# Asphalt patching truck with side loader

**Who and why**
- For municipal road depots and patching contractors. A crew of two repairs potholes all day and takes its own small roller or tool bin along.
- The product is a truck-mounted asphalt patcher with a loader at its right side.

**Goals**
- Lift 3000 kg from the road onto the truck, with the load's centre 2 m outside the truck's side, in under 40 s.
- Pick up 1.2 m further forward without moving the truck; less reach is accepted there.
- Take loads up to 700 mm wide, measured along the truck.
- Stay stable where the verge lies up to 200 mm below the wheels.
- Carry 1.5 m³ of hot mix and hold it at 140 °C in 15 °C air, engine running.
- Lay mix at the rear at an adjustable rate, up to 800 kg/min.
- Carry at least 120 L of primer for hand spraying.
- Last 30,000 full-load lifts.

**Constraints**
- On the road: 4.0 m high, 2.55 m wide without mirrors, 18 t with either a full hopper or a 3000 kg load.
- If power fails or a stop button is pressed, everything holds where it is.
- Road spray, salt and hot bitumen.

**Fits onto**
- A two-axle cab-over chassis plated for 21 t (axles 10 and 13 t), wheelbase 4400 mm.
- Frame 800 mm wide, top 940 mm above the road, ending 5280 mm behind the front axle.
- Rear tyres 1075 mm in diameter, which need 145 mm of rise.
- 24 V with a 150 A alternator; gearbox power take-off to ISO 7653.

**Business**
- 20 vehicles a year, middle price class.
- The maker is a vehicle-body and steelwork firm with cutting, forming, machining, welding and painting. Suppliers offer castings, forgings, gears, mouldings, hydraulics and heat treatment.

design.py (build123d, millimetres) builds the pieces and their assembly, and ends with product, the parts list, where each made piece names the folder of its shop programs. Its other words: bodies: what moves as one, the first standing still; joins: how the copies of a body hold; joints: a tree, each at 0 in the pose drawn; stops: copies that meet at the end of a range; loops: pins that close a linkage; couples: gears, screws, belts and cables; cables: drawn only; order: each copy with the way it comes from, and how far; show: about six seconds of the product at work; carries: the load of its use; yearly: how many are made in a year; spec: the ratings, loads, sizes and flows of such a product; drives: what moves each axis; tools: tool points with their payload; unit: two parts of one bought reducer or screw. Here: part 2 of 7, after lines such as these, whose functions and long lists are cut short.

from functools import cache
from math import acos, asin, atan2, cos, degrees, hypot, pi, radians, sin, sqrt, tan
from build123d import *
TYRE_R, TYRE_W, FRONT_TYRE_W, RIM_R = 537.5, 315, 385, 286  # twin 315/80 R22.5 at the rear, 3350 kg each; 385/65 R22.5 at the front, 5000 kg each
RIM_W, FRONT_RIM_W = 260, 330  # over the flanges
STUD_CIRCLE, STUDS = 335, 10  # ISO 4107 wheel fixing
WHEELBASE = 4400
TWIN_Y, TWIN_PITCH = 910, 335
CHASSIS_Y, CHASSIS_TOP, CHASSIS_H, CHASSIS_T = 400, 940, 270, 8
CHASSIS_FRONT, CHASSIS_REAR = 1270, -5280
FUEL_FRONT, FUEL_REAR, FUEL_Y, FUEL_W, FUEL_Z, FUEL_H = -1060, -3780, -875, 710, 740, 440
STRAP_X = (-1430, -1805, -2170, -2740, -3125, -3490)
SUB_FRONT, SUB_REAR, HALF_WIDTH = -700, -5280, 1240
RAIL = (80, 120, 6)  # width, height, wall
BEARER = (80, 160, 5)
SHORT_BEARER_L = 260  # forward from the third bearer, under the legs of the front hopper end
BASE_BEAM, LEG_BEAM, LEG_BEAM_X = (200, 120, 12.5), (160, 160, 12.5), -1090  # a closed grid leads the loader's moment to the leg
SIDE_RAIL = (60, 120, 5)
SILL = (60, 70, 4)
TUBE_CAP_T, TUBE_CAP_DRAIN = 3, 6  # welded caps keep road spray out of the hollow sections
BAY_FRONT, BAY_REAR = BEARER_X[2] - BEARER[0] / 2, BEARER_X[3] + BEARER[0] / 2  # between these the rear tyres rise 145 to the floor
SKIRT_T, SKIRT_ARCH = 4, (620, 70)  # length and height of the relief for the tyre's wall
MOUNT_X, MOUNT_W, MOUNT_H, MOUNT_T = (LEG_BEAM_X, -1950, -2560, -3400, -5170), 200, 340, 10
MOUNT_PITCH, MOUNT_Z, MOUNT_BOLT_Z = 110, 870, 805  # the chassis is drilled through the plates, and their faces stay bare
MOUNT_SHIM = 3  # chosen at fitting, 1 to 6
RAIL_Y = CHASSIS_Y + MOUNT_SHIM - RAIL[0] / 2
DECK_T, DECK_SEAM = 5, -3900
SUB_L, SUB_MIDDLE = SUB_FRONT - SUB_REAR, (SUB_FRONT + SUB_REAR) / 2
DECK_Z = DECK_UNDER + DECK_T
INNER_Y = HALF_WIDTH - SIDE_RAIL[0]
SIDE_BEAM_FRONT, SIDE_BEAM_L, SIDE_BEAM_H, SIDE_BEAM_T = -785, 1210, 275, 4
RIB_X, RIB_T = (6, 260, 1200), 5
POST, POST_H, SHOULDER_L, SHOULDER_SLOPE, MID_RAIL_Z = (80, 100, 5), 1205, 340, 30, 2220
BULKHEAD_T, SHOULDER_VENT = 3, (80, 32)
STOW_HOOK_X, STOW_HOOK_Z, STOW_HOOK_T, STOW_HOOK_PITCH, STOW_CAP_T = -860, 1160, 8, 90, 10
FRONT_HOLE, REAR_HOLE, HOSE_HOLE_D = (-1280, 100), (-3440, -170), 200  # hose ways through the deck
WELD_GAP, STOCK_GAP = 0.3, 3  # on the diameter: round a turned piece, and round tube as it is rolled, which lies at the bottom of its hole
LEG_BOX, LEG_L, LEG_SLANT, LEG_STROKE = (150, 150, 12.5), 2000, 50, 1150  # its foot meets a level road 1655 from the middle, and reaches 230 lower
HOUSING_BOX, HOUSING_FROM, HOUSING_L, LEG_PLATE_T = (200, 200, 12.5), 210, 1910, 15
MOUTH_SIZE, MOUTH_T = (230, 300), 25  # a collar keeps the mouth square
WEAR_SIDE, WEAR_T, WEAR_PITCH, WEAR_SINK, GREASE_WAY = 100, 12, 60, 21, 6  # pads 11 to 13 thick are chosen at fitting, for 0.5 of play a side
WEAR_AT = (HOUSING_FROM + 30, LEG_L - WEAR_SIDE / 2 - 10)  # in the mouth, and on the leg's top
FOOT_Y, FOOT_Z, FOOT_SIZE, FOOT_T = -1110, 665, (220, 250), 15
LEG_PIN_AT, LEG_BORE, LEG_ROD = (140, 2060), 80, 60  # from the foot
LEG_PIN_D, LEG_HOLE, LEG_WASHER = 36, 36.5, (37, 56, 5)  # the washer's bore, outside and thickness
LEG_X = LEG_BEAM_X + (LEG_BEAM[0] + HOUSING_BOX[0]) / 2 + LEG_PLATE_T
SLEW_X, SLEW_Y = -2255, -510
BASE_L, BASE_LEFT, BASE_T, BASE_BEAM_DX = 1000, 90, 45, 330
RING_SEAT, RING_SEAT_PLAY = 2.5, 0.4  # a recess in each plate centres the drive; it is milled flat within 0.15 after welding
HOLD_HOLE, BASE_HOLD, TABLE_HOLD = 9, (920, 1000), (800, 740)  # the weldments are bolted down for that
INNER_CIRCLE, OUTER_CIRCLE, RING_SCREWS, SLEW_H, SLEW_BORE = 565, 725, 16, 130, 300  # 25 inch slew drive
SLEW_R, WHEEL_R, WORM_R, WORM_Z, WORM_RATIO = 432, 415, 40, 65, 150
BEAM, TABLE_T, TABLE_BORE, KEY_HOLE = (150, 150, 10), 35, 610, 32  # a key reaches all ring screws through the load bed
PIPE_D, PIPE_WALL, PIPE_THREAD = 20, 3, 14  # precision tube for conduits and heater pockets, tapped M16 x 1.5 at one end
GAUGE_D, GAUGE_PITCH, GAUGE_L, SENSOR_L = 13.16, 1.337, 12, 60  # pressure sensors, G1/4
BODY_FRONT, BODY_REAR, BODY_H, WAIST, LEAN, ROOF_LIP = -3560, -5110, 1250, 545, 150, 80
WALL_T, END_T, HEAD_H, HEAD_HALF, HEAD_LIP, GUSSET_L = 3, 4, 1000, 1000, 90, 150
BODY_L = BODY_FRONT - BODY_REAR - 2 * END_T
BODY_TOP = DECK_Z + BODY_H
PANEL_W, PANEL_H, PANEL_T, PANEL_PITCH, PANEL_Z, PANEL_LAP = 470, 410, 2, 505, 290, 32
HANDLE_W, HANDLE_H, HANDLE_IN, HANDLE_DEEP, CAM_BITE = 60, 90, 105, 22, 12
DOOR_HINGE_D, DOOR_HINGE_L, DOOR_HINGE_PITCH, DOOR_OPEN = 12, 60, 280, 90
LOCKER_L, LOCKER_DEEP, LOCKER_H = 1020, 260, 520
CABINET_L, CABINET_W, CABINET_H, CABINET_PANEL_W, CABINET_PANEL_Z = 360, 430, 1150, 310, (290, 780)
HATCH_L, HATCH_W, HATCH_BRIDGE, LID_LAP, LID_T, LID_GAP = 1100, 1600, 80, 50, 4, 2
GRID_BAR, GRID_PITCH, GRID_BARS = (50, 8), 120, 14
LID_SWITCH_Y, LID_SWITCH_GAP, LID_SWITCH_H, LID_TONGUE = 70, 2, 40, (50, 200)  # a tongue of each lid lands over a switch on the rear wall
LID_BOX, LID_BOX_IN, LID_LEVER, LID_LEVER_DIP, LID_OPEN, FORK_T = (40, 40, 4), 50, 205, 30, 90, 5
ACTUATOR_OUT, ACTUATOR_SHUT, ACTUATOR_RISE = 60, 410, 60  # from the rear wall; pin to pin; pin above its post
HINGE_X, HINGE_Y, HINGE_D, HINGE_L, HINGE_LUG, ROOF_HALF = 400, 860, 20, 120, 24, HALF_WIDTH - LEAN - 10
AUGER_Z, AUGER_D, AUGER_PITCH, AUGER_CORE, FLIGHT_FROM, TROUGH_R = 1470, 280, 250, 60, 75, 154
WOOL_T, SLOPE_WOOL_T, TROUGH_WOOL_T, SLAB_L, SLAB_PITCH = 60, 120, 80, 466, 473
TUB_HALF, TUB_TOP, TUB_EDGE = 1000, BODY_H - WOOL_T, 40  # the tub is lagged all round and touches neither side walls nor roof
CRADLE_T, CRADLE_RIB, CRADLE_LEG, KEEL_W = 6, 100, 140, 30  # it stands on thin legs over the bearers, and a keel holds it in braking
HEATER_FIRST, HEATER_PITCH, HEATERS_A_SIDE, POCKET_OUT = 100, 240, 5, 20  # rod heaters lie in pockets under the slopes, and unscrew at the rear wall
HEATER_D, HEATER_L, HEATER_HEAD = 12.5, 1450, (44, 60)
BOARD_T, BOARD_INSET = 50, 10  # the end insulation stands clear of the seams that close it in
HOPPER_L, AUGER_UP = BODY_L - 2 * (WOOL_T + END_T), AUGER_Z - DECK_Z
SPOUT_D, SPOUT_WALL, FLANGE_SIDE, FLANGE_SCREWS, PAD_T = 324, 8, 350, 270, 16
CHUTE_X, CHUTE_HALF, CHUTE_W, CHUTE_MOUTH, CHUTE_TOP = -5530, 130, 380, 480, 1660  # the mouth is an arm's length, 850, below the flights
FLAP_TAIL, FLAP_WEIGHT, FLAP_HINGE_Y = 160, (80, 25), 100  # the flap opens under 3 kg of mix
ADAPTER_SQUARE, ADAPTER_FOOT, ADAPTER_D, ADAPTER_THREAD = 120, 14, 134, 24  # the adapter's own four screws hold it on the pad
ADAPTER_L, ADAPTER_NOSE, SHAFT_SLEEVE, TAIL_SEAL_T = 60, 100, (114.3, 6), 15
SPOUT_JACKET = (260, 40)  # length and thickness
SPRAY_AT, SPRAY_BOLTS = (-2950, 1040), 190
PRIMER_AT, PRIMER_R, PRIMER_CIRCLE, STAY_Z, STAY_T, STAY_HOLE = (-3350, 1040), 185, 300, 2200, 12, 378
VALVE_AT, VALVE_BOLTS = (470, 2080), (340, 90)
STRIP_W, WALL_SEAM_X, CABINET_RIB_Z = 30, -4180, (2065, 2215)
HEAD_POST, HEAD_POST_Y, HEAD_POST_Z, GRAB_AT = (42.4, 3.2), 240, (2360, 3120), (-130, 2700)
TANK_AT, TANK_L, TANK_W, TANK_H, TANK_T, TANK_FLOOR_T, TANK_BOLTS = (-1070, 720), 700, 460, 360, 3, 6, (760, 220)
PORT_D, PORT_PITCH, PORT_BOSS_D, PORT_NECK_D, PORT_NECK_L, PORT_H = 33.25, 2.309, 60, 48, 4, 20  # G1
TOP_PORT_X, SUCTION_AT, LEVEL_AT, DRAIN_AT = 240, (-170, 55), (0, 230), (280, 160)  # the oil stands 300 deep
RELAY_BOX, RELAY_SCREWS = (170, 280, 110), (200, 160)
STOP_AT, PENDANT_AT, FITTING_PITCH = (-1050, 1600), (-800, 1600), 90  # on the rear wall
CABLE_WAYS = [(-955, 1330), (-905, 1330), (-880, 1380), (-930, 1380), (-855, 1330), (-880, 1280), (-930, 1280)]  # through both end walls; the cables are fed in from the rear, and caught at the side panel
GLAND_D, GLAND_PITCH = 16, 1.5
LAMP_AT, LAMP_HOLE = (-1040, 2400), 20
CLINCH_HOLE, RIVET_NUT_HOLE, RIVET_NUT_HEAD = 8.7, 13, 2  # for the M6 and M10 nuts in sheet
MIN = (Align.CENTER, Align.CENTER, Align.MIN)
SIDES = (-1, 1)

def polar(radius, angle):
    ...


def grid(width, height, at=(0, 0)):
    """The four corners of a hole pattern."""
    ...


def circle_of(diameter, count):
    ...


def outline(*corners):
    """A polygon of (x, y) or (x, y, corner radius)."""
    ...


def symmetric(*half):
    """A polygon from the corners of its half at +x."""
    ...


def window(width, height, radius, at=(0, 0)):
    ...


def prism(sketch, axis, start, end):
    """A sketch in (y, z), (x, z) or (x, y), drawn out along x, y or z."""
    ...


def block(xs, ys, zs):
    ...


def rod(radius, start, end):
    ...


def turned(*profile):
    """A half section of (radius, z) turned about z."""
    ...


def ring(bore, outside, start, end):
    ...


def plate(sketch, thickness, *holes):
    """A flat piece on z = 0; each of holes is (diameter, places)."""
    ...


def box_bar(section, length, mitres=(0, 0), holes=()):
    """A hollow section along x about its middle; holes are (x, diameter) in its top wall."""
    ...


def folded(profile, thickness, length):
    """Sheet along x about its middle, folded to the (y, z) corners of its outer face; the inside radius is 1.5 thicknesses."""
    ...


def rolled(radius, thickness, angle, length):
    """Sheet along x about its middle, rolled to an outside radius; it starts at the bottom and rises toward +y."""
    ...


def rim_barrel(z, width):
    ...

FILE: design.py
def make_rear_rim():
    with BuildPart() as rim:
        for s in SIDES:
            add(rim_barrel(s * TWIN_PITCH / 2, RIM_W))
        add(turned((141, -14), (212, -14), (RIM_R - 8, -110), (RIM_R - 8, -90), (220, 0), (RIM_R - 8, 190), (RIM_R - 8, 250), (205, 14), (141, 14)))
        with BuildSketch(Plane.XY.offset(14)):
            with PolarLocations(STUD_CIRCLE / 2, STUDS):
                RegularPolygon(18, 6)
        extrude(amount=36)
    return rim.part


def make_rear_hub():
    return turned((55, -269.5), (200, -269.5), (200, -14), (140, -14), (140, 120), (125, 290, 40), (0, 300), (0, 180), (75, 180), (75, 159.5), (55, 159.5))


def tank_section(grow=0):
    return window(FUEL_W + 2 * grow, FUEL_H + 2 * grow, 70 + grow, (FUEL_Y, FUEL_Z))


def make_fuel_tank():
    with BuildPart() as tank:
        add(prism(tank_section(), "x", FUEL_REAR, FUEL_FRONT))
        fillet(tank.edges().group_by(Axis.X)[0] + tank.edges().group_by(Axis.X)[-1], 40)
        add(prism(tank_section(-6), "x", FUEL_REAR + 45, FUEL_FRONT - 45), mode=Mode.SUBTRACT)
        add(prism(window(130, 230, 30, (-1090, 770)), "x", FUEL_FRONT - 14, FUEL_FRONT + 1), mode=Mode.SUBTRACT)
        for x in STRAP_X:
            for s in SIDES:  # ribs each side of a strap
                add(prism(tank_section(14) - tank_section(-3), "x", x + s * 36 - 9, x + s * 36 + 9) - block((-4000, 0), (-600, 0), (0, 1200)))
    return tank.part


def make_tank_strap():
    side, under = FUEL_Y - FUEL_W / 2, FUEL_Z - FUEL_H / 2
    with BuildPart() as strap:
        add(prism(tank_section(8) - tank_section(0.5), "x", -25, 25))
        add(block((-20, 20), (side + 30, side + 75), (under - 75, under - 3)))
        with Locations(Pos(0, side + 30, under - 45) * Rot(90, 0, 0)):  # tensioning bolt and nut
            Cylinder(6, 30, align=MIN)
            add(hexagon(19, 0, 12))
    return strap.part


def make_stowage_box():
    top = FUEL_Z - FUEL_H / 2
    with BuildPart() as box:
        add(prism(outline((-1215, 130, 25), (-700, 130, 25), (-700, top - 16), (-1215, top - 16, 15)), "x", -3440, -2790))
        add(prism(window(560, 280, 20, (-3115, 310)), "y", -1220, -1205), mode=Mode.SUBTRACT)
        add(block((-3130, -3100), (-1222, -1200), (130, top - 85)))
        add(prism(outline((-3070, 165), (-3020, 165), (-2830, 275), (-2830, 305)), "y", -1214, -1200))  # slanting rib
        add(block((-3160, -3090), (-1220, -1145), (top - 80, top)), mode=Mode.SUBTRACT)
        for x in (-3300, -2930):
            add(block((x - 30, x + 30), (-1120, -750), (top - 20, top)))
        add(block((-3420, -2810), (-1125, -720), (150, top - 40)), mode=Mode.SUBTRACT)
    return box.part


def make_battery_box():
    with BuildPart() as box:
        add(prism(window(600, 420, 30, (830, 640)), "x", -1750, -1050))
        for x in (-1650, -1450):
            add(block((x - 30, x + 30), (CHASSIS_Y, 540), (700, 830)))
    return box.part


def make_air_tank():
    with BuildPart() as tank:
        add(rod(200, (-2500, 800, 680), (-1850, 800, 680)))
        fillet(tank.edges().filter_by(GeomType.CIRCLE), 90)
        for x in (-2350, -2150):
            add(block((x - 30, x + 30), (CHASSIS_Y, 700), (700, 800)))
    return tank.part


def make_silencer():
    with BuildPart() as drum:
        add(rod(330, (-2950, 560, 480), (-2950, 1150, 480)))
        fillet(drum.edges().filter_by(GeomType.CIRCLE), 60)
        add(block((-3030, -2870), (CHASSIS_Y, 640), (680, 770)))
    return drum.part


def make_rear_mudguard():
    line = [(-4620, 1208), (-4800, 1180), (-5060, 900), (-5150, 720), (-5165, 420)]
    with BuildPart() as guard:
        add(prism(outline(*line, (-5153, 420), (-5138, 716), (-5050, 894), (-4795, 1170), (-4620, 1198)), "y", -325, 325))
        add(rod(30, (-5030, -325, 880), (-5030, 325, 880)))
        add(rod(20, (-5030, -325, 880), (-5030, 325, 880)), mode=Mode.SUBTRACT)
    return guard.part


def make_tail_lamp_bar():
    with BuildPart() as bar:
        add(prism(window(2 * HALF_WIDTH, 170, 15, (0, 1025)), "x", CHASSIS_REAR - 50, CHASSIS_REAR - 10))
    return bar.part


def make_tail_lamp():
    return prism(window(420, 130, 20), "x", -30, 0)


def left(right_piece):
    with BuildPart() as part:
        mirror(right_piece, Plane.XZ)
    return part.part


# ================================================================ standard parts
FASTENER = {10: (16, 6.4), 16: (24, 16)}  # across flats, head height (M16 with its flange)
CLEAR = {6: 6.6, 8: 9, 10: 11, 12: 13.5, 16: 17.5, 20: 22}
NUT = {10: (8.4, 11.4, 15)}  # ISO 7040: hexagon, height, collar
MOUNT_BOLT_L = 45


def shank(d, length):
    return turned((0, 0), (0, -length), (d / 2 - 0.6, -length), (d / 2, 0.6 - length), (d / 2, 0))


def blind_thread(d, core, thread_depth, depth):
    """A tapped hole below z = 0, down to the drill's point."""
    return turned((0, 0), (0, -depth), (core / 2, 0.3 * core - depth), (core / 2, -thread_depth), (d / 2, -thread_depth), (d / 2, 0))


def hexagon(flats, start, end):
    with BuildSketch() as sketch:
        RegularPolygon(flats / 2, 6, major_radius=False)
    return prism(sketch.sketch, "z", start, end)


@cache
def make_hex_bolt(d, length):  # ISO 4017
    flats, height = FASTENER[d]
    with BuildPart() as bolt:
        add(shank(d, length))
        add(hexagon(flats, 0, height))
    return bolt.part


def flanged_hexagon():
    flats, height = FASTENER[16]
    with BuildPart() as head:
        add(turned((0, 0), (17.25, 0), (17.25, 2.4), (flats / 2 - 1, 5), (0, 5)))
        add(hexagon(flats, 0, height))
    return head.part


def make_flange_bolt():  # EN 1665 M16
    with BuildPart() as bolt:
        add(shank(16, MOUNT_BOLT_L))
        add(flanged_hexagon())
    return bolt.part


def make_flange_nut():  # EN 1664 M16
    with BuildPart() as nut:
        add(flanged_hexagon())
        Hole(8)
    return nut.part


@cache
def make_cap_screw(d, length):  # ISO 4762
    with BuildPart() as screw:
        add(shank(d, length))
        Cylinder(0.75 * d, d, align=MIN)
        add(hexagon({6: 5, 12: 10, 14: 12, 20: 17}[d], 0.45 * d, d), mode=Mode.SUBTRACT)
    return screw.part


@cache
def make_button_screw(d, length):  # ISO 7380
    with BuildPart() as screw:
        add(shank(d, length))
        add(turned((0, 0), (0.875 * d, 0), (0.875 * d, 0.1 * d), (0.7 * d, 0.35 * d), (0.36 * d, 0.55 * d), (0, 0.55 * d)))
        add(hexagon({6: 4, 8: 5, 10: 6}[d], 0.2 * d, d), mode=Mode.SUBTRACT)
    return screw.part


SUNK_HEAD = 17.9


@cache
def make_countersunk_screw(length):  # ISO 10642 M8
    with BuildPart() as screw:
        add(shank(8, length))
        add(turned((0, 0), (0, -SUNK_HEAD / 2), (SUNK_HEAD / 2, 0)))
        add(hexagon(5, -3.5, 0), mode=Mode.SUBTRACT)
    return screw.part


def make_set_screw():  # ISO 4026 M12 x 20
    with BuildPart() as screw:
        add(shank(12, 20))
        add(hexagon(6, -7.8, 0), mode=Mode.SUBTRACT)
    return screw.part


@cache
def make_lock_nut(d):  # ISO 7040
    body, height, collar = NUT[d]
    with BuildPart() as nut:
        add(hexagon(FASTENER[d][0], 0, body))
        Cylinder(collar / 2, height, align=MIN)
        Cylinder(d / 2, height, align=MIN, mode=Mode.SUBTRACT)
    return nut.part


def make_clinch_nut():  # M6; z = 0 is the sheet's far face
    return turned((3, -0.9), (CLINCH_HOLE / 2, -0.9), (CLINCH_HOLE / 2, 0), (5.5, 0), (5.5, 4), (3, 4))


def make_rivet_nut():  # M10, flat head; without the collar that setting folds
    r = RIVET_NUT_HOLE / 2
    return turned((5, -22.5), (r - 0.4, -22.5), (r, -22.1), (r, 0), (9.5, 0), (9.5, RIVET_NUT_HEAD), (5.5, RIVET_NUT_HEAD), (5.5, -12.5), (5, -12.5))


def make_cable_gland():  # M16 x 1.5
    with BuildPart() as gland:
        add(turned((0, -8), (GLAND_D / 2, -8), (GLAND_D / 2, 0), (7.6, 0), (7.6, 5.5), (10.6, 5.5), (10.6, 19), (7.6, 25), (0, 25)))
        add(hexagon(19, 0, 3.5))
        add(rod(5, (0, 0, -8), (0, 0, 25)), mode=Mode.SUBTRACT)
    return gland.part


def make_edge_guard(hole, sheet, wall, lip):
    """A rubber channel round a hole's edge; z = 0 is the sheet's near face."""
    inside, edge, outside = hole / 2 - wall, hole / 2, hole / 2 + lip
    return turned((inside, 2), (outside, 2), (outside, 0), (edge, 0), (edge, -sheet), (outside, -sheet), (outside, -sheet - 2), (inside, -sheet - 2))


# grease nipple DIN 71412 A, M10 x 1
NIPPLE_D = 10  # thread, major diameter
NIPPLE_DEEP = 5.5  # length of the thread
NIPPLE_AF = 11  # hexagon, across flats
NIPPLE_BODY = 3  # height of the hexagon
NIPPLE_ANGLE = 0  # the head's lean from the thread's axis
NIPPLE_Z = 3  # height at which the head's axis leaves the thread's
NIPPLE_OUT = 0  # along the head's axis to its foot
NIPPLE_HEAD = 6.5  # diameter of the head's bead, which the coupler grips


def make_grease_nipple():
    lean = radians(NIPPLE_ANGLE)
    along = (sin(lean), 0, cos(lean))
    with BuildPart() as nipple:
        Cylinder(NIPPLE_D / 2, NIPPLE_DEEP, align=(Align.CENTER, Align.CENTER, Align.MAX))
        chamfer(nipple.edges().group_by(Axis.Z)[0], 0.6)
        with BuildSketch():
            RegularPolygon(NIPPLE_AF / 2, 6, major_radius=False, rotation=30)  # a flat faces +x
        extrude(amount=NIPPLE_BODY)
        with BuildSketch(Plane(origin=(0, 0, NIPPLE_Z), x_dir=(along[2], 0, -along[0]), z_dir=(0, -1, 0))):  # half the head
            f = NIPPLE_OUT
            Polygon((0, 0), (3, 0), (3, f), (2.45, f + 1.4), (2.45, f + 2.8), (NIPPLE_HEAD / 2, f + 3.8), (NIPPLE_HEAD / 2, f + 4.9), (1.6, f + 7.5), (0, f + 7.5), align=None)
        revolve(axis=Axis((0, 0, NIPPLE_Z), along))
        with Locations(Plane(origin=(0, 0, NIPPLE_Z), x_dir=(along[2], 0, -along[0]), z_dir=along).offset(NIPPLE_OUT + 7.5)):
            Cylinder(1, 1, mode=Mode.SUBTRACT)
            with Locations((0, 0, -0.9)):
                Sphere(0.9)  # the ball that closes it
        with Locations((0, 0, -NIPPLE_DEEP)):
            Cylinder(1.25, NIPPLE_DEEP + NIPPLE_Z, align=(Align.CENTER, Align.CENTER, Align.MIN), mode=Mode.SUBTRACT)
    return nipple.part


def make_washer(bore, outside, thickness):
    return ring(bore, outside, 0, thickness)


SPRING_PIN_D, SPRING_PIN_L = 10, 70
ACTUATOR_PIN_D, ACTUATOR_PIN_L = 6, 32


@cache
def make_spring_pin(d, length):  # ISO 8752, as fitted
    wall = {5: 1, 6: 1.2, 10: 2}[d]
    with BuildPart() as pin:
        with Locations((0, 0, -length / 2)):
            Cylinder(d / 2, length)
            chamfer(pin.edges().filter_by(GeomType.CIRCLE), 1.2 * wall, 0.5 * wall)
            Cylinder(d / 2 - wall, length, mode=Mode.SUBTRACT)
        with Locations((0, -d / 2, -length / 2)):
            Box(0.12 * d, d, length, mode=Mode.SUBTRACT)
    return pin.part


def make_pressure_sensor():
    with BuildPart() as sensor:
        add(shank(GAUGE_D, GAUGE_L))
        add(hexagon(22, 0, 10))
        add(turned((0, 10), (10.5, 10), (10.5, SENSOR_L - 14), (6, SENSOR_L - 14), (6, SENSOR_L), (0, SENSOR_L)))  # with its M12 plug
    return sensor.part


# ================================================================ subframe, deck and bulkhead
def make_subframe_rail():
    return box_bar(RAIL, SUB_L)


def make_bearer():
    return box_bar(BEARER, 2 * INNER_Y)


BAY_L, SIDE_RAIL_L, TAIL_RAIL_L = BAY_FRONT - BAY_REAR, SUB_FRONT - BAY_FRONT, BAY_REAR - SUB_REAR
TORSION_FRONT, TORSION_REAR = LEG_BEAM_X - LEG_BEAM[0] / 2, SLEW_X + BASE_BEAM_DX + BASE_BEAM[0] / 2
BASE_TIE_L = 2 * BASE_BEAM_DX - BASE_BEAM[0]


def make_hopper_bearer():
    return box_bar(BEARER, BAY_L)


def make_short_bearer():
    return box_bar(BEARER, SHORT_BEARER_L)


def make_base_beam():
    return box_bar(BASE_BEAM, 2 * INNER_Y)


def make_base_tie():
    return box_bar(BASE_BEAM, BASE_TIE_L)


def make_torsion_beam():
    return box_bar(BASE_BEAM, TORSION_FRONT - TORSION_REAR)


def make_leg_beam():
    return box_bar(LEG_BEAM, 2 * INNER_Y)


def make_left_side_rail():
    return box_bar(SIDE_RAIL, SIDE_RAIL_L)


def make_tail_rail():
    return box_bar(SIDE_RAIL, TAIL_RAIL_L)


def make_wheel_skirt():
    """Carries the side rail's face on over the rear tyres; x is forward from the axle."""
    length, height = SKIRT_ARCH
    with BuildSketch() as shape:
        add(between((BAY_REAR, BAY_FRONT), (0, SIDE_RAIL[1]), (-WHEELBASE, 0)))
        add(symmetric((length / 2, 0), (length / 2 - 2 * height, height, 200)), mode=Mode.SUBTRACT)
    return plate(shape.sketch, SKIRT_T)


SILL_FRONT, SILL_REAR = SIDE_BEAM_FRONT - SIDE_BEAM_L, BODY_FRONT + CABINET_L


def make_sill():
    return box_bar(SILL, SILL_FRONT - SILL_REAR)


def tube_cap(section):
    """It reaches to the middle of the walls, which leaves a land for its weld; y is up."""
    width, height, wall = section
    return plate(window(width - wall, height - wall, 1.5 * wall), TUBE_CAP_T, (TUBE_CAP_DRAIN, [(0, wall + TUBE_CAP_DRAIN - height / 2)]))


def make_subframe_rail_cap():
    return tube_cap(RAIL)


def make_short_bearer_cap():
    return tube_cap(BEARER)


def make_side_rail_cap():
    return tube_cap(SIDE_RAIL)


def make_sill_cap():
    return tube_cap(SILL)


def make_lid_tube_cap():
    return tube_cap(LID_BOX)


def make_beam_cap():
    return tube_cap(BEAM)


def make_mounting_plate():
    return plate(window(MOUNT_W, MOUNT_H, 25, (0, MOUNT_Z - MOUNT_BOLT_Z)), MOUNT_T, (CLEAR[16], grid(MOUNT_PITCH, MOUNT_PITCH)))


def make_mounting_shim():
    return plate(window(MOUNT_W, MOUNT_W, 25), MOUNT_SHIM, (CLEAR[16], grid(MOUNT_PITCH, MOUNT_PITCH)))


def between(xs, ys, about=(0, 0)):
    """A rectangle from its edges, with its origin at about."""
    return outline(*[(xs[i] - about[0], ys[j] - about[1]) for i, j in ((0, 0), (1, 0), (1, 1), (0, 1))])


BASE_SEAT_D, TABLE_SEAT_D = 2 * SLEW_R + RING_SEAT_PLAY, 2 * WHEEL_R + RING_SEAT_PLAY


def slew_base_blank():
    edges = between((-BASE_L / 2, BASE_L / 2), (-INNER_Y - SLEW_Y, BASE_LEFT - SLEW_Y))
    return plate(edges, BASE_T, (SLEW_BORE, [(0, 0)]), (20, circle_of(INNER_CIRCLE, RING_SCREWS)), (HOLD_HOLE, grid(*BASE_HOLD)))


def make_slew_base_plate():
    with BuildPart() as base:
        add(slew_base_blank())
        with Locations((0, 0, BASE_T)):
            Hole(BASE_SEAT_D / 2, depth=RING_SEAT)
    return base.part


DECK_EDGES = (-HALF_WIDTH, HALF_WIDTH)
TANK_BOLT_AT = grid(TANK_BOLTS[1], TANK_BOLTS[0], TANK_AT)
PRIMER_BOLT_AT = [(PRIMER_AT[0] + x, PRIMER_AT[1] + y) for x, y in circle_of(PRIMER_CIRCLE, 4)]
SPRAY_BOLT_AT = [(SPRAY_AT[0] + s * SPRAY_BOLTS / 2, SPRAY_AT[1]) for s in SIDES]
CABINET_HOLE = (BODY_FRONT + CABINET_L / 2, -HALF_WIDTH + CABINET_W / 2)


def make_front_deck():
    slant = radians(LEG_SLANT)
    across, middle = HOUSING_BOX[1] / sin(slant) + DECK_T / tan(slant), FOOT_Y + (DECK_Z - DECK_T / 2 - FOOT_Z) / tan(slant)
    with BuildSketch() as shape:
        add(between((SLEW_X + BASE_L / 2, SUB_FRONT), DECK_EDGES))
        add(window(HOUSING_BOX[0] + STOCK_GAP, round(across + STOCK_GAP), 20, (LEG_X, middle)), mode=Mode.SUBTRACT)
    drain = (TANK_AT[0] - DRAIN_AT[1], TANK_AT[1] + DRAIN_AT[0])
    return plate(shape.sketch, DECK_T, (HOSE_HOLE_D, [FRONT_HOLE]), (CLEAR[10], TANK_BOLT_AT), (PORT_BOSS_D + 20, [drain]))


def make_middle_deck():
    return plate(between((-BASE_L / 2, BASE_L / 2), (BASE_LEFT, HALF_WIDTH)), DECK_T)


def make_rear_deck():
    return plate(between((DECK_SEAM, SLEW_X - BASE_L / 2), DECK_EDGES), DECK_T, (HOSE_HOLE_D, [REAR_HOLE, CABINET_HOLE]), (CLEAR[10], PRIMER_BOLT_AT + SPRAY_BOLT_AT))


def make_body_floor():
    return plate(between((SUB_REAR, DECK_SEAM), DECK_EDGES), DECK_T)


SIDE_BEAM_PROFILE = [(-SIDE_RAIL[0], 0), (0, 0), (0, SIDE_BEAM_H), (-SIDE_RAIL[0], SIDE_BEAM_H)]


def make_side_beam():
    return folded(SIDE_BEAM_PROFILE, SIDE_BEAM_T, SIDE_BEAM_L)


def make_side_beam_rib():
    deep, high, clip = SIDE_RAIL[0] - SIDE_BEAM_T, SIDE_BEAM_H - 2 * SIDE_BEAM_T, 10
    return plate(outline((0, clip), (clip, 0), (deep, 0), (deep, high), (clip, high), (0, high - clip)), RIB_T)


POST_X, POST_Y = SUB_FRONT - POST[0] / 2, HALF_WIDTH - POST[1] / 2
SHOULDER_IN, SHOULDER_UP = polar(SHOULDER_L, SHOULDER_SLOPE)
POST_MITRE, TOP_MITRE = (90 - SHOULDER_SLOPE) / 2, SHOULDER_SLOPE / 2
BULKHEAD_BARS = {"post": (POST_H, (0, POST_MITRE)), "shoulder": (SHOULDER_L, (POST_MITRE, TOP_MITRE)),
                 "top": (2 * (POST_Y - SHOULDER_IN), (TOP_MITRE, TOP_MITRE)), "middle": (2 * POST_Y - POST[1], (0, 0))}


def make_bulkhead_post():
    return box_bar(POST, *BULKHEAD_BARS["post"])


def make_bulkhead_shoulder():
    return box_bar(POST, *BULKHEAD_BARS["shoulder"], holes=[SHOULDER_VENT])


def make_bulkhead_top_rail():
    return box_bar(POST, *BULKHEAD_BARS["top"])


def make_bulkhead_middle_rail():
    return box_bar(POST, *BULKHEAD_BARS["middle"], holes=[(0, 6)])  # vent


LAMP_CABLE = (LAMP_AT[0] + 160, LAMP_AT[1] - 40 - DECK_Z)


def make_bulkhead_sheet():
    shape = symmetric((INNER_Y - 10, 0), (INNER_Y - 10, POST_H + 10), (POST_Y - SHOULDER_IN, POST_H + SHOULDER_UP))
    return plate(shape, BULKHEAD_T, (CLINCH_HOLE, fitting_screws(*LAMP_AT)), (LAMP_HOLE, [LAMP_CABLE]))


STOW_HOOK_HOLES = [(s * STOW_HOOK_PITCH / 2, 0) for s in SIDES]


def make_stowage_bracket():
    with BuildSketch() as shape:
        add(outline((-85, 30, 15), (95, 30, 15), (95, -260, 50), (-60, -335, 25), (-200, -240, 15), (-110, -170, 60)))
        with Locations(Pos(-70, -245) * Rot(0, 0, 25)):
            SlotOverall(120, 40, mode=Mode.SUBTRACT)
    return plate(shape.sketch, STOW_HOOK_T, (CLEAR[10], STOW_HOOK_HOLES), (24, [(45, -200)]))


def make_bracket_cap():
    return plate(window(STOW_HOOK_PITCH + 45, 115, 12, (0, -35)), STOW_CAP_T, (CLEAR[10], STOW_HOOK_HOLES))


SIDE_RAIL_HOLES = [(STOW_HOOK_X + x - SUB_FRONT + SIDE_RAIL_L / 2, -SIDE_RAIL[0] / 2, 0) for x, _ in STOW_HOOK_HOLES]


def make_right_side_rail():
    with BuildPart() as bar:
        add(make_left_side_rail())
        for x, y, z in SIDE_RAIL_HOLES:
            add(rod(RIVET_NUT_HOLE / 2, (x, y, z), (x, 0, z)), mode=Mode.SUBTRACT)
    return bar.part


# ================================================================ stabiliser leg: x runs up the leg
LEG_MITRES = (LEG_SLANT - 90, 0)
HOUSING_MIDDLE = HOUSING_FROM + HOUSING_L / 2
LEG_HOLE_X, HOUSING_HOLE_X = LEG_PIN_AT[0] - LEG_L / 2, LEG_PIN_AT[1] - HOUSING_MIDDLE
LEG_GRIPS = [box[1] + 1 for box in (LEG_BOX, HOUSING_BOX)]  # with play for the sections as rolled
LEG_PISTON, LEG_VALVE_END, LEG_PORTS, LEG_GAUGE, LEG_PLUG = (580, 640), -110, [(-25, 20), (25, 20)], (-20, -22), (20, -22)
LEG_SENSOR_END = LEG_PISTON[1] + LEG_STROKE - 10
WEAR_HOLES = [(0, s * WEAR_PITCH / 2) for s in SIDES]


def round_box(x, across):
    """The four faces of a square section at x, looking outward; the upper one is first."""
    return [Rot(90 * k, 0, 0) * Pos(x, 0, across / 2) for k in range(4)]


LEG_FACES, MOUTH_FACES = round_box(WEAR_AT[1] - LEG_L / 2, LEG_BOX[0]), round_box(WEAR_AT[0] - HOUSING_MIDDLE, HOUSING_BOX[0])
LEG_TAPS, MOUTH_TAPS = ([face * Pos(*hole) for face in faces for hole in WEAR_HOLES] for faces in (LEG_FACES, MOUTH_FACES))
HOUSING_NIPPLES = [MOUTH_FACES[0], round_box(WEAR_AT[1] - HOUSING_MIDDLE, HOUSING_BOX[0])[2]]  # at the two pads that carry the load


def pinned_box(section, length, x, taps, mitres=(0, 0)):
    """Each of taps is (size, places)."""
    with BuildPart() as bar:
        add(box_bar(section, length, mitres))
        with Locations((x, 0)):
            Hole(LEG_HOLE / 2)
        for size, places in taps:
            with Locations(*places):
                Hole(size / 2, depth=section[2] + 1)
    return bar.part


def make_leg_housing():
    return pinned_box(HOUSING_BOX, HOUSING_L, HOUSING_HOLE_X, [(8, MOUTH_TAPS), (NIPPLE_D, HOUSING_NIPPLES)])


def make_mouth_collar():
    side, _, wall = HOUSING_BOX
    return plate(window(*MOUTH_SIZE, 40) - window(side - 2 * wall, side - 2 * wall, wall), MOUTH_T)


def make_wear_pad():  # screwed to the leg; in the mouth, two screws' tips key it
    with BuildPart() as pad:
        Box(WEAR_SIDE, WEAR_SIDE, WEAR_T, align=MIN)
        Hole(GREASE_WAY / 2)
        with Locations(*[(*hole, WEAR_T) for hole in WEAR_HOLES]):
            CounterSinkHole(CLEAR[8] / 2, WEAR_SINK / 2, counter_sink_angle=90)
    return pad.part


def make_stabiliser_leg():
    return pinned_box(LEG_BOX, LEG_L, LEG_HOLE_X, [(8, LEG_TAPS)], LEG_MITRES)


def make_leg_foot():
    return plate(window(*FOOT_SIZE, 30), FOOT_T, (20, [(0, 0)]))  # drain


def make_leg_plate():
    """x is to the truck's left, y up from the deck's underside."""
    return plate(outline((-1050, 0), (-1050, -270, 30), (-850, -410, 30), (-420, -LEG_BEAM[1], 30), (-420, 0)), LEG_PLATE_T)


def make_leg_stroke_sensor():
    floor = LEG_PISTON[0]
    return turned((0, floor - 21), (24, floor - 21), (24, floor), (5, floor), (5, LEG_SENSOR_END), (0, LEG_SENSOR_END))

def make_leg_barrel():  # z runs from the upper pin to the rod, x is the pins' axis
    r, neck, base, head = LEG_BORE / 2, LEG_ROD / 2, LEG_PISTON[0] - 60, LEG_PISTON[1] + LEG_STROKE
    with BuildPart() as barrel:
        add(turned((0, 25), (neck, 25), (neck, base), (r + 7.5, base), (r + 7.5, head + 70), (neck + 0.1, head + 70), (neck + 0.1, head), (r, head), (r, LEG_PISTON[0]), (0, LEG_PISTON[0])))
        add(rod(32, (-85, 0, 0), (85, 0, 0)))
        add(block((-32, 32), (-32, 32), (0, 40)))
        add(block((-45, 45), (-45, 45), (LEG_VALVE_END, -25)))  # lock valve
        add(rod(6, (36, 36, -25), (36, 36, head)))  # steel pipe to the head end
        for x, y in LEG_PORTS:
            add(rod(14, (x, y, LEG_VALVE_END), (x, y, LEG_VALVE_END - 25)))
        add(rod(8, (*LEG_PLUG, LEG_VALVE_END), (*LEG_PLUG, LEG_VALVE_END - 25)))  # the stroke sensor's plug
        add(make_leg_stroke_sensor(), mode=Mode.SUBTRACT)
        add(rod(GAUGE_D / 2, (*LEG_GAUGE, LEG_VALVE_END), (*LEG_GAUGE, LEG_VALVE_END + GAUGE_L + 3)), mode=Mode.SUBTRACT)
        add(rod(LEG_PIN_D / 2 + 0.1, (-90, 0, 0), (90, 0, 0)), mode=Mode.SUBTRACT)
    return barrel.part


def make_leg_rod():
    (start, end), r, eye = LEG_PISTON, LEG_BORE / 2 - 0.1, LEG_PIN_AT[1] - LEG_PIN_AT[0]
    with BuildPart() as bar:
        add(turned((0, start), (r, start), (r, end), (LEG_ROD / 2, end), (LEG_ROD / 2, eye), (0, eye)))
        add(rod(32, (-60, 0, eye), (60, 0, eye)))
        add(rod(LEG_PIN_D / 2 + 0.1, (-80, 0, eye), (80, 0, eye)), mode=Mode.SUBTRACT)
        add(rod(6.5, (0, 0, start), (0, 0, LEG_SENSOR_END + 10)), mode=Mode.SUBTRACT)
    return bar.part


# ================================================================ hopper body
WALL_PROFILE = [(LEAN + ROOF_LIP, BODY_H), (LEAN, BODY_H), (0, WAIST + WALL_T * LEAN / hypot(LEAN, BODY_H - WAIST))]


def panel_screws(at=(0, 0)):
    return grid(PANEL_W - PANEL_LAP, PANEL_H - PANEL_LAP, at)


def panel_way(width, at):
    """The opening behind a door or panel."""
    return window(width - 2 * PANEL_LAP, PANEL_H - 2 * PANEL_LAP, 25, at)


def make_lower_side_wall():  # x is forward
    with BuildSketch() as shape:
        add(between((-BODY_L / 2, BODY_L / 2), (0, WAIST)))
        for k in (-1, 0, 1):
            add(panel_way(PANEL_W, (k * PANEL_PITCH, PANEL_Z)), mode=Mode.SUBTRACT)
    return plate(shape.sketch, WALL_T, (CLINCH_HOLE, panel_screws((PANEL_PITCH, PANEL_Z))))


LOCKER_PROFILE = [(LOCKER_DEEP, 0), (LOCKER_DEEP, LOCKER_H), (0, LOCKER_H)]


def make_locker_liner():
    return folded(LOCKER_PROFILE, PANEL_T, LOCKER_L)


def make_locker_end():
    return plate(between((0, LOCKER_DEEP), (0, LOCKER_H)), PANEL_T)


def make_upper_side_wall():
    return folded(WALL_PROFILE, WALL_T, BODY_L)


def body_section():
    return symmetric((HALF_WIDTH, 0), (HALF_WIDTH, WAIST), (HALF_WIDTH - LEAN, BODY_H))


def fitting_screws(y, z):
    return [(y + s * FITTING_PITCH / 2, z - DECK_Z) for s in SIDES]


WALL_CABLE_HOLES = (GLAND_D, [(y, z - DECK_Z) for y, z in CABLE_WAYS])


def make_front_wall():
    return plate(body_section(), END_T, (ADAPTER_NOSE + 2, [(0, AUGER_UP)]), WALL_CABLE_HOLES)


LID_SWITCH_AT = [(s * LID_SWITCH_Y, BODY_TOP + DECK_T - LID_SWITCH_GAP - LID_SWITCH_H) for s in SIDES]
TUB_KNEE = AUGER_UP + TUB_HALF - TROUGH_R
SLOPE_PROFILE = [(TROUGH_R, AUGER_UP), (TUB_HALF, TUB_KNEE), (TUB_HALF, TUB_TOP)]
SLOPE_FOOT = Pos(TROUGH_R, AUGER_UP) * Rot(0, 0, 45)  # x runs up the slope's underside
POCKET_SEATS = [SLOPE_FOOT * Pos(HEATER_FIRST + k * HEATER_PITCH, -PIPE_D / 2) for k in range(HEATERS_A_SIDE)]
POCKET_AT = [(s * seat.position.X, seat.position.Y) for s in SIDES for seat in POCKET_SEATS]
POCKET_HOLES, POCKET_L = (PIPE_D + WELD_GAP, POCKET_AT), HOPPER_L + WOOL_T + 2 * END_T + POCKET_OUT
POCKET_THREAD = (GLAND_D, GLAND_D - GLAND_PITCH, PIPE_THREAD, PIPE_THREAD + 8)


def make_rear_wall():
    screws = [hole for at in (STOP_AT, PENDANT_AT, *LID_SWITCH_AT) for hole in fitting_screws(*at)]
    return plate(body_section(), END_T, (SPOUT_D + STOCK_GAP, [(0, AUGER_UP + STOCK_GAP / 2)]), WALL_CABLE_HOLES, POCKET_HOLES, (CLINCH_HOLE, screws))


def make_trough():
    return rolled(TROUGH_R, END_T, 180, HOPPER_L)


def make_hopper_slope():
    return folded(SLOPE_PROFILE, END_T, HOPPER_L)


def below_slope(y, depth):
    """The point at y that lies depth behind the slope's underside."""
    return y, AUGER_UP + y - TROUGH_R - depth * sqrt(2)


def pocket_slots(side):
    return [Rot(0, 90 - 90 * side, 0) * seat * Pos(0, 4) * window(PIPE_D + 2, PIPE_D + 10, 6) for seat in POCKET_SEATS]


def tub_stand():
    """A rib round the tub, on two legs."""
    inner, outer, belly = RAIL_Y - CRADLE_LEG / 2, RAIL_Y + CRADLE_LEG / 2, AUGER_UP - TROUGH_R - TUB_EDGE
    return symmetric((110, belly, 100), (*below_slope(inner, CRADLE_RIB), 15), (inner, 0), (outer, 0), (*below_slope(outer, CRADLE_RIB), 100),
                     (*below_slope(TUB_HALF + TUB_EDGE, TUB_EDGE), 40), (TUB_HALF + TUB_EDGE, TUB_TOP))


def make_front_hopper_end():
    return plate(tub_stand(), END_T, (ADAPTER_NOSE + 2, [(0, AUGER_UP)]))


def make_rear_hopper_end():
    return plate(tub_stand(), END_T, (2 * (TROUGH_R - END_T), [(0, AUGER_UP)]), POCKET_HOLES)


def make_hopper_cradle():
    with BuildSketch() as shape:
        add(tub_stand())
        add(symmetric(*SLOPE_PROFILE), mode=Mode.SUBTRACT)
        with Locations((0, AUGER_UP)):
            Circle(TROUGH_R, mode=Mode.SUBTRACT)
        add(pocket_slots(-1) + pocket_slots(1), mode=Mode.SUBTRACT)
    return plate(shape.sketch, CRADLE_T)


def make_hopper_keel():  # two struts from the floor to the trough, between the cradles
    half, top = (SLAB_PITCH - CRADLE_T) / 2 - 12, AUGER_UP - TROUGH_R
    return plate(symmetric((50, 0), (half, top - KEEL_W), (half, top), (half - 60, top), (30, KEEL_W, 20)), CRADLE_T)


def make_heater_pocket():  # z = 0 is its blind end, on the front hopper end
    with BuildPart() as pocket:
        add(ring(PIPE_D - 2 * PIPE_WALL, PIPE_D, 0, POCKET_L))
        with Locations((0, 0, POCKET_L)):
            add(blind_thread(*POCKET_THREAD), mode=Mode.SUBTRACT)
    return pocket.part


def make_rod_heater():  # z = 0 is the pocket's mouth; the head holds thermostat, cut-out and terminals, and turns to suit the cables
    diameter, length = HEATER_HEAD
    with BuildPart() as heater:
        add(shank(HEATER_D, HEATER_L))
        add(shank(GLAND_D, 10))
        add(hexagon(24, 0, 12))
        add(turned((0, 12), (diameter / 2, 12), (diameter / 2, length, 4), (0, length)))
        add(rod(8, (-diameter / 2 - 12, 0, length / 2), (diameter / 2 + 12, 0, length / 2)))  # two glands
    return heater.part


def make_slope_insulation():
    with BuildSketch() as section:
        add(outline(*SLOPE_PROFILE, (TUB_HALF + 90, TUB_TOP), below_slope(TUB_HALF + SLOPE_WOOL_T, SLOPE_WOOL_T), (TROUGH_R + SLOPE_WOOL_T * sqrt(2), AUGER_UP)))
        add(pocket_slots(1), mode=Mode.SUBTRACT)
    return prism(section.sketch, "x", -SLAB_L / 2, SLAB_L / 2)


def make_trough_insulation():  # it stops short of the keel
    with BuildPart() as shell:
        add(rolled(TROUGH_R + TROUGH_WOOL_T, TROUGH_WOOL_T, 90, SLAB_L))
        split(bisect_by=Plane.ZX.offset(CRADLE_T / 2))
    return shell.part


def make_spout_jacket():
    length, thickness = SPOUT_JACKET
    return rolled(SPOUT_D / 2 + thickness, thickness, 180, length)


def make_grid_bar():  # it lies flush with the hopper's top edge
    return plate(between((-HOPPER_L / 2, HOPPER_L / 2), (-GRID_BAR[0], 0)), GRID_BAR[1])


def end_insulation(pipe, *holes):
    shape = symmetric((300, 2 * BOARD_INSET), below_slope(300, SLOPE_WOOL_T), below_slope(TUB_HALF + 110, SLOPE_WOOL_T), (TUB_HALF + 80, TUB_TOP))
    return plate(shape, BOARD_T, (pipe + 2 * BOARD_INSET, [(0, AUGER_UP)]), *holes)


def make_front_end_insulation():
    return end_insulation(SHAFT_SLEEVE[0])


def make_rear_end_insulation():
    return end_insulation(SPOUT_D, (PIPE_D + BOARD_INSET, POCKET_AT))


HATCH_HALF, HATCH_AT = (HATCH_W - HATCH_BRIDGE) / 2, [(0, s * (HATCH_W + HATCH_BRIDGE) / 4) for s in SIDES]


def make_lid_insulation():
    return plate(window(HATCH_L - 20, HATCH_HALF - 20, 70), WOOL_T)


def hatched(length, width, thickness):
    with BuildSketch() as shape:
        Rectangle(length, width)
        with Locations(*HATCH_AT):
            RectangleRounded(HATCH_L, HATCH_HALF, 80, mode=Mode.SUBTRACT)
    return plate(shape.sketch, thickness)


def make_body_roof():
    return hatched(BODY_FRONT - BODY_REAR, 2 * ROOF_HALF, DECK_T)


def make_ceiling_insulation():  # it lies on the tub's rim
    return hatched(HOPPER_L + 2 * (END_T + BOARD_T), 2 * TUB_HALF + 16, WOOL_T)


def make_hopper_lid():  # y runs from the truck's middle
    half, back = HATCH_L / 2 + LID_LAP, HINGE_Y - HINGE_D / 2 - 2
    (tip, root), end = LID_TONGUE, (BODY_REAR - BODY_FRONT) / 2 - 40
    near = LID_SWITCH_Y - tip / 2
    tongue = [(-half, near + root, 30), (end, near + tip, 10), (end, near, 10), (-half, near, 20)]
    return plate(outline((-half, LID_GAP, 10), (half, LID_GAP, 10), (half, back, 30), (-half, back, 30), *tongue), LID_T)


POST_L = ACTUATOR_OUT + 30
LID_SHAFT_L = (BODY_FRONT - BODY_REAR + HATCH_L) / 2 + POST_L
LEVER_PIN = polar(LID_LEVER, -LID_LEVER_DIP)


def make_lid_shaft():
    return box_bar(LID_BOX, LID_SHAFT_L)


def make_lid_lever():  # x is inboard from the hinge, and the notch takes the shaft
    (x, y), under = LEVER_PIN, LID_T - HINGE_D / 2
    near, far, top = LID_BOX_IN - LID_BOX[0] / 2, LID_BOX_IN + LID_BOX[0] / 2, under + LID_BOX[1]
    shape = outline((near, under), (near, under - 30, 15), (x - 4, y - 12, 12), (x + 16, y - 6, 10), (x + 8, y + 18, 20), (far + 25, top, 15), (far, top), (far, under, 3))
    return plate(shape, FORK_T, (ACTUATOR_PIN_D, [LEVER_PIN]))


def make_actuator_post():
    return box_bar(LID_BOX, POST_L)


def make_actuator_lug():
    return plate(symmetric((LID_BOX[0] / 2 - 4, LID_BOX[1] / 2 - ACTUATOR_RISE), (10, 10, 9)), FORK_T, (ACTUATOR_PIN_D, [(0, 0)]))


# lid actuator, stroke 300: z runs from the lower pin to the rod, y is the pins' axis
ACT_CLOSED, ACT_HOLE, ACT_EYE, ACT_TUBE, ACT_MOTOR, ACT_GEARBOX, ACT_FORCE = 405, 6.4, 20, 33, 38, (14, 44), 1500


def make_actuator_housing():
    (low, high), top = ACT_GEARBOX, ACT_CLOSED - 17
    with BuildPart() as housing:
        with BuildSketch(Plane.XY.offset(low)):
            with Locations((-ACT_MOTOR / 2, 0)):
                SlotCenterToCenter(ACT_MOTOR, ACT_MOTOR + 6)
        extrude(amount=high - low)
        fillet(housing.edges().filter_by(Plane.XY), 2.5)
        Box(ACT_EYE, ACT_EYE, low, align=MIN)
        Cylinder(ACT_EYE / 2, ACT_EYE, rotation=(90, 0, 0))
        add(rod(ACT_TUBE / 2, (0, 0, high), (0, 0, top)))
        add(rod(ACT_MOTOR / 2 - 2, (-ACT_MOTOR, 0, high), (-ACT_MOTOR, 0, high + 58)))
        add(rod(5, (-ACT_MOTOR, 0, 3), (-ACT_MOTOR, 0, low)))  # cable gland
        add(rod(ACT_EYE / 2 + 0.15, (0, 0, high - 2), (0, 0, top)), mode=Mode.SUBTRACT)
        Cylinder(ACT_HOLE / 2, 2 * ACT_EYE, rotation=(90, 0, 0), mode=Mode.SUBTRACT)
    return housing.part


def make_actuator_rod():  # z = 0 is its pin
    r, foot = ACT_EYE / 2, ACT_GEARBOX[1] - ACT_CLOSED
    with BuildPart() as bar:
        add(turned((0, foot), (r, foot), (r, r - 2), (r - 2, r), (0, r)))
        Cylinder(ACT_HOLE / 2, 2 * ACT_EYE, rotation=(90, 0, 0), mode=Mode.SUBTRACT)
    return bar.part


def make_hinge_pin():  # the fixed half of a weld-on hinge, with its brass ring
    return turned((0, -HINGE_L / 2), (HINGE_D / 2, -HINGE_L / 2, 7), (HINGE_D / 2, 0.9), (6, 0.9), (6, 41), (4, 43), (0, 43))


def make_hinge_barrel():  # its lug lies on the lid
    with BuildPart() as barrel:
        add(turned((6.1, 1), (HINGE_D / 2, 1), (HINGE_D / 2, HINGE_L / 2, 7), (0, HINGE_L / 2), (0, 45), (6.1, 45)))
        add(block((7, HINGE_LUG), (LID_T - HINGE_D / 2, HINGE_D / 2 - LID_T), (4, HINGE_L / 2 - 8)))
    return barrel.part


def make_door_hinge():  # the fixed part: two knuckles, the riveted pin and a stop bar
    r, half = DOOR_HINGE_D / 2, DOOR_HINGE_L / 2
    with BuildPart() as fixed:
        Cylinder(r, DOOR_HINGE_L)
        add(block((-r - 2, PANEL_T - r), (-r, 2 * r), (-half, half)))
        add(ring(r, DOOR_HINGE_D + 0.4, -half / 2 - 0.1, half / 2 + 0.1), mode=Mode.SUBTRACT)
    return fixed.part


def make_door_hinge_leaf():  # its lug lies on the door
    r, half = DOOR_HINGE_D / 2, DOOR_HINGE_L / 4
    with BuildPart() as leaf:
        Cylinder(r - 0.3, 2 * half)
        add(block((0, 4 * r), (PANEL_T - r, r - PANEL_T), (-half, half)))
        Hole(r / 2 + 0.05)
    return leaf.part


HEAD_PROFILE = [(0, 0), (0, HEAD_H - 230), (-30, HEAD_H), (-HEAD_LIP, HEAD_H)]


def make_headboard():
    return folded(HEAD_PROFILE, END_T, 2 * HEAD_HALF)


def make_headboard_gusset():
    return plate(outline((0, 0), (GUSSET_L, 0), (GUSSET_L, 30), (30, HEAD_H - 250), (0, HEAD_H - 250)), DECK_T)


def make_headboard_post():
    diameter, wall = HEAD_POST
    return ring(diameter - 2 * wall, diameter, *HEAD_POST_Z)


def make_post_plug():  # without its ribs
    r, wall = HEAD_POST[0] / 2, HEAD_POST[1]
    return turned((0, -12), (r - wall - 1, -12), (r - wall, -10), (r - wall, 0), (r, 0), (r, 5, 3), (0, 5))


def make_grab_handle():
    with BuildPart() as handle:
        with BuildLine(Plane.YZ) as bow:
            FilletPolyline((-100, 0), (-100, 75), (100, 75), (100, 0), radius=35)
        with BuildSketch(Plane(bow.line @ 0, z_dir=bow.line % 0)):
            Circle(8)
        sweep(path=bow.line)
    return handle.part


def make_wall_seam_strip():
    return plate(window(STRIP_W, BODY_H - WAIST - 20, 5), WALL_T)


def make_cabinet_rib():
    return plate(window(CABINET_W - 30, STRIP_W, 5), 2 * WALL_T)


BODY_X = (BODY_FRONT + BODY_REAR) / 2
SPOUT_FROM, SPOUT_BORE = BODY_X - HOPPER_L / 2 - END_T, SPOUT_D - 2 * SPOUT_WALL
SPOUT_L, CHUTE_H = SPOUT_FROM - CHUTE_X - CHUTE_HALF, CHUTE_TOP - CHUTE_MOUTH
CHUTE_PROFILE = [(CHUTE_W / 2, 0), (CHUTE_W / 2, CHUTE_HALF), (-CHUTE_W / 2, CHUTE_HALF), (-CHUTE_W / 2, 0)]


def make_spout():
    return ring(SPOUT_BORE, SPOUT_D, 0, SPOUT_L)


def make_chute_half():  # x is upright
    with BuildPart() as half:
        add(folded(CHUTE_PROFILE, END_T, CHUTE_H))
        with Locations((AUGER_Z - CHUTE_MOUTH - CHUTE_H / 2, 0, CHUTE_HALF)):
            Hole(SPOUT_BORE / 2, depth=END_T + 1)
    return half.part


def make_chute_top():
    return plate(window(2 * CHUTE_HALF, CHUTE_W, 10), END_T)


def make_chute_flap():  # x is forward from its hinge
    with BuildSketch() as shape:
        length = FLAP_TAIL + HINGE_D / 2 + 2 * CHUTE_HALF
        add(window(length, CHUTE_W, 10, (length / 2 - FLAP_TAIL, 0)))
        with Locations(*[(0, s * FLAP_HINGE_Y) for s in SIDES]):
            RectangleRounded(HINGE_D, HINGE_L + 4, 3, mode=Mode.SUBTRACT)
    return plate(shape.sketch, LID_T)


def make_flap_weight():
    return plate(window(FLAP_WEIGHT[0], CHUTE_W - 40, 15), FLAP_WEIGHT[1])


def make_chute_flange():  # the auger comes out through it
    return plate(window(FLANGE_SIDE, FLANGE_SIDE, 30), PAD_T, (SPOUT_BORE, [(0, 0)]), (12, grid(FLANGE_SCREWS, FLANGE_SCREWS)))


def make_bearing_plate():
    return plate(window(FLANGE_SIDE, FLANGE_SIDE, 30), PAD_T, (UCF_BORE + 4, [(0, 0)]), (CLEAR[12], grid(FLANGE_SCREWS, FLANGE_SCREWS)), (14, grid(UCF_E, UCF_E)))


def make_motor_pad():
    return plate(window(180, 180, 20), 20, (ADAPTER_NOSE + 0.5, [(0, 0)]), (12, grid(ADAPTER_SQUARE, ADAPTER_SQUARE)))


def make_shaft_sleeve():  # shuts the insulation off from the auger's drive
    diameter, wall = SHAFT_SLEEVE
    return ring(diameter - 2 * wall, diameter, 0, WOOL_T)


def make_valve_pad():
    return plate(window(400, 150, 20), 20, (12, grid(*VALVE_BOLTS)))


CABINET_PROFILE = [(-CABINET_L, 0), (0, 0), (0, CABINET_W), (-CABINET_L, CABINET_W)]  # outer side, front, inner side
RELAY_AT = (CABINET_PANEL_Z[1], -CABINET_L / 2)
RELAY_HOLES = grid(RELAY_SCREWS[1], RELAY_SCREWS[0], (RELAY_AT[0] - CABINET_H / 2, RELAY_AT[1]))


def make_side_cabinet():
    """x is upright, y forward and z inboard; x = 0 is half-way up."""
    half = CABINET_H / 2
    with BuildPart() as cabinet:
        add(folded(CABINET_PROFILE, WALL_T, CABINET_H))
        for z in CABINET_PANEL_Z:
            add(prism(Pos(z - half, -CABINET_L / 2) * Rot(0, 0, 90) * panel_way(CABINET_PANEL_W, (0, 0)), "z", -1, WALL_T + 1), mode=Mode.SUBTRACT)
        for x, y in RELAY_HOLES:
            add(rod(CLINCH_HOLE / 2, (x, y, CABINET_W - 10), (x, y, CABINET_W + 1)), mode=Mode.SUBTRACT)
    return cabinet.part


def make_cabinet_top():
    return plate(window(CABINET_L, CABINET_W, 8), WALL_T)


def make_cabinet_back():
    """Closes the cabinet where the body's wall leans away from it."""
    rise = CABINET_H - WAIST
    return plate(outline((0, 50), (50 * LEAN / (BODY_H - WAIST), 50), (rise * LEAN / (BODY_H - WAIST), rise), (0, rise)), END_T)


def make_side_panel():
    return plate(window(PANEL_W, PANEL_H, 8), PANEL_T, (CLEAR[6], panel_screws()))


def door(width):
    """Hinged at +x."""
    return plate(window(width, PANEL_H, 8) - window(HANDLE_W, HANDLE_H, 6, (HANDLE_IN - width / 2, 0)), PANEL_T)


def make_locker_panel():
    return door(PANEL_W)


def make_cabinet_panel():
    return door(CABINET_PANEL_W)


def make_panel_handle():
    with BuildPart() as handle:
        extrude(window(HANDLE_W + 16, HANDLE_H + 16, 10), 3)
        extrude(window(HANDLE_W - 0.4, HANDLE_H - 0.4, 6), -HANDLE_DEEP)
        for s in SIDES:  # snap barbs
            add(prism(outline((s * 29, -PANEL_T - 0.1), (s * 30.6, -PANEL_T - 0.1), (s * 29, -12)), "y", -15, 15))
        add(prism(window(HANDLE_W - 4, HANDLE_H - 4, 5), "z", 2 - HANDLE_DEEP, 3), mode=Mode.SUBTRACT)
        add(rod(10, (0, 0, -HANDLE_DEEP - 8), (0, 0, -HANDLE_DEEP)))
        Hole(6.05)
    return handle.part


CAM_Z = -HANDLE_DEEP - 8.1


def make_door_latch():
    with BuildPart() as latch:
        add(prism(window(14, 48, 5), "z", 2.1 - HANDLE_DEEP, 1))  # wing
        add(rod(6, (0, 0, CAM_Z), (0, 0, -10)))
        add(block((-4, 4), (-4, 4), (CAM_Z - 4, CAM_Z)))
    return latch.part
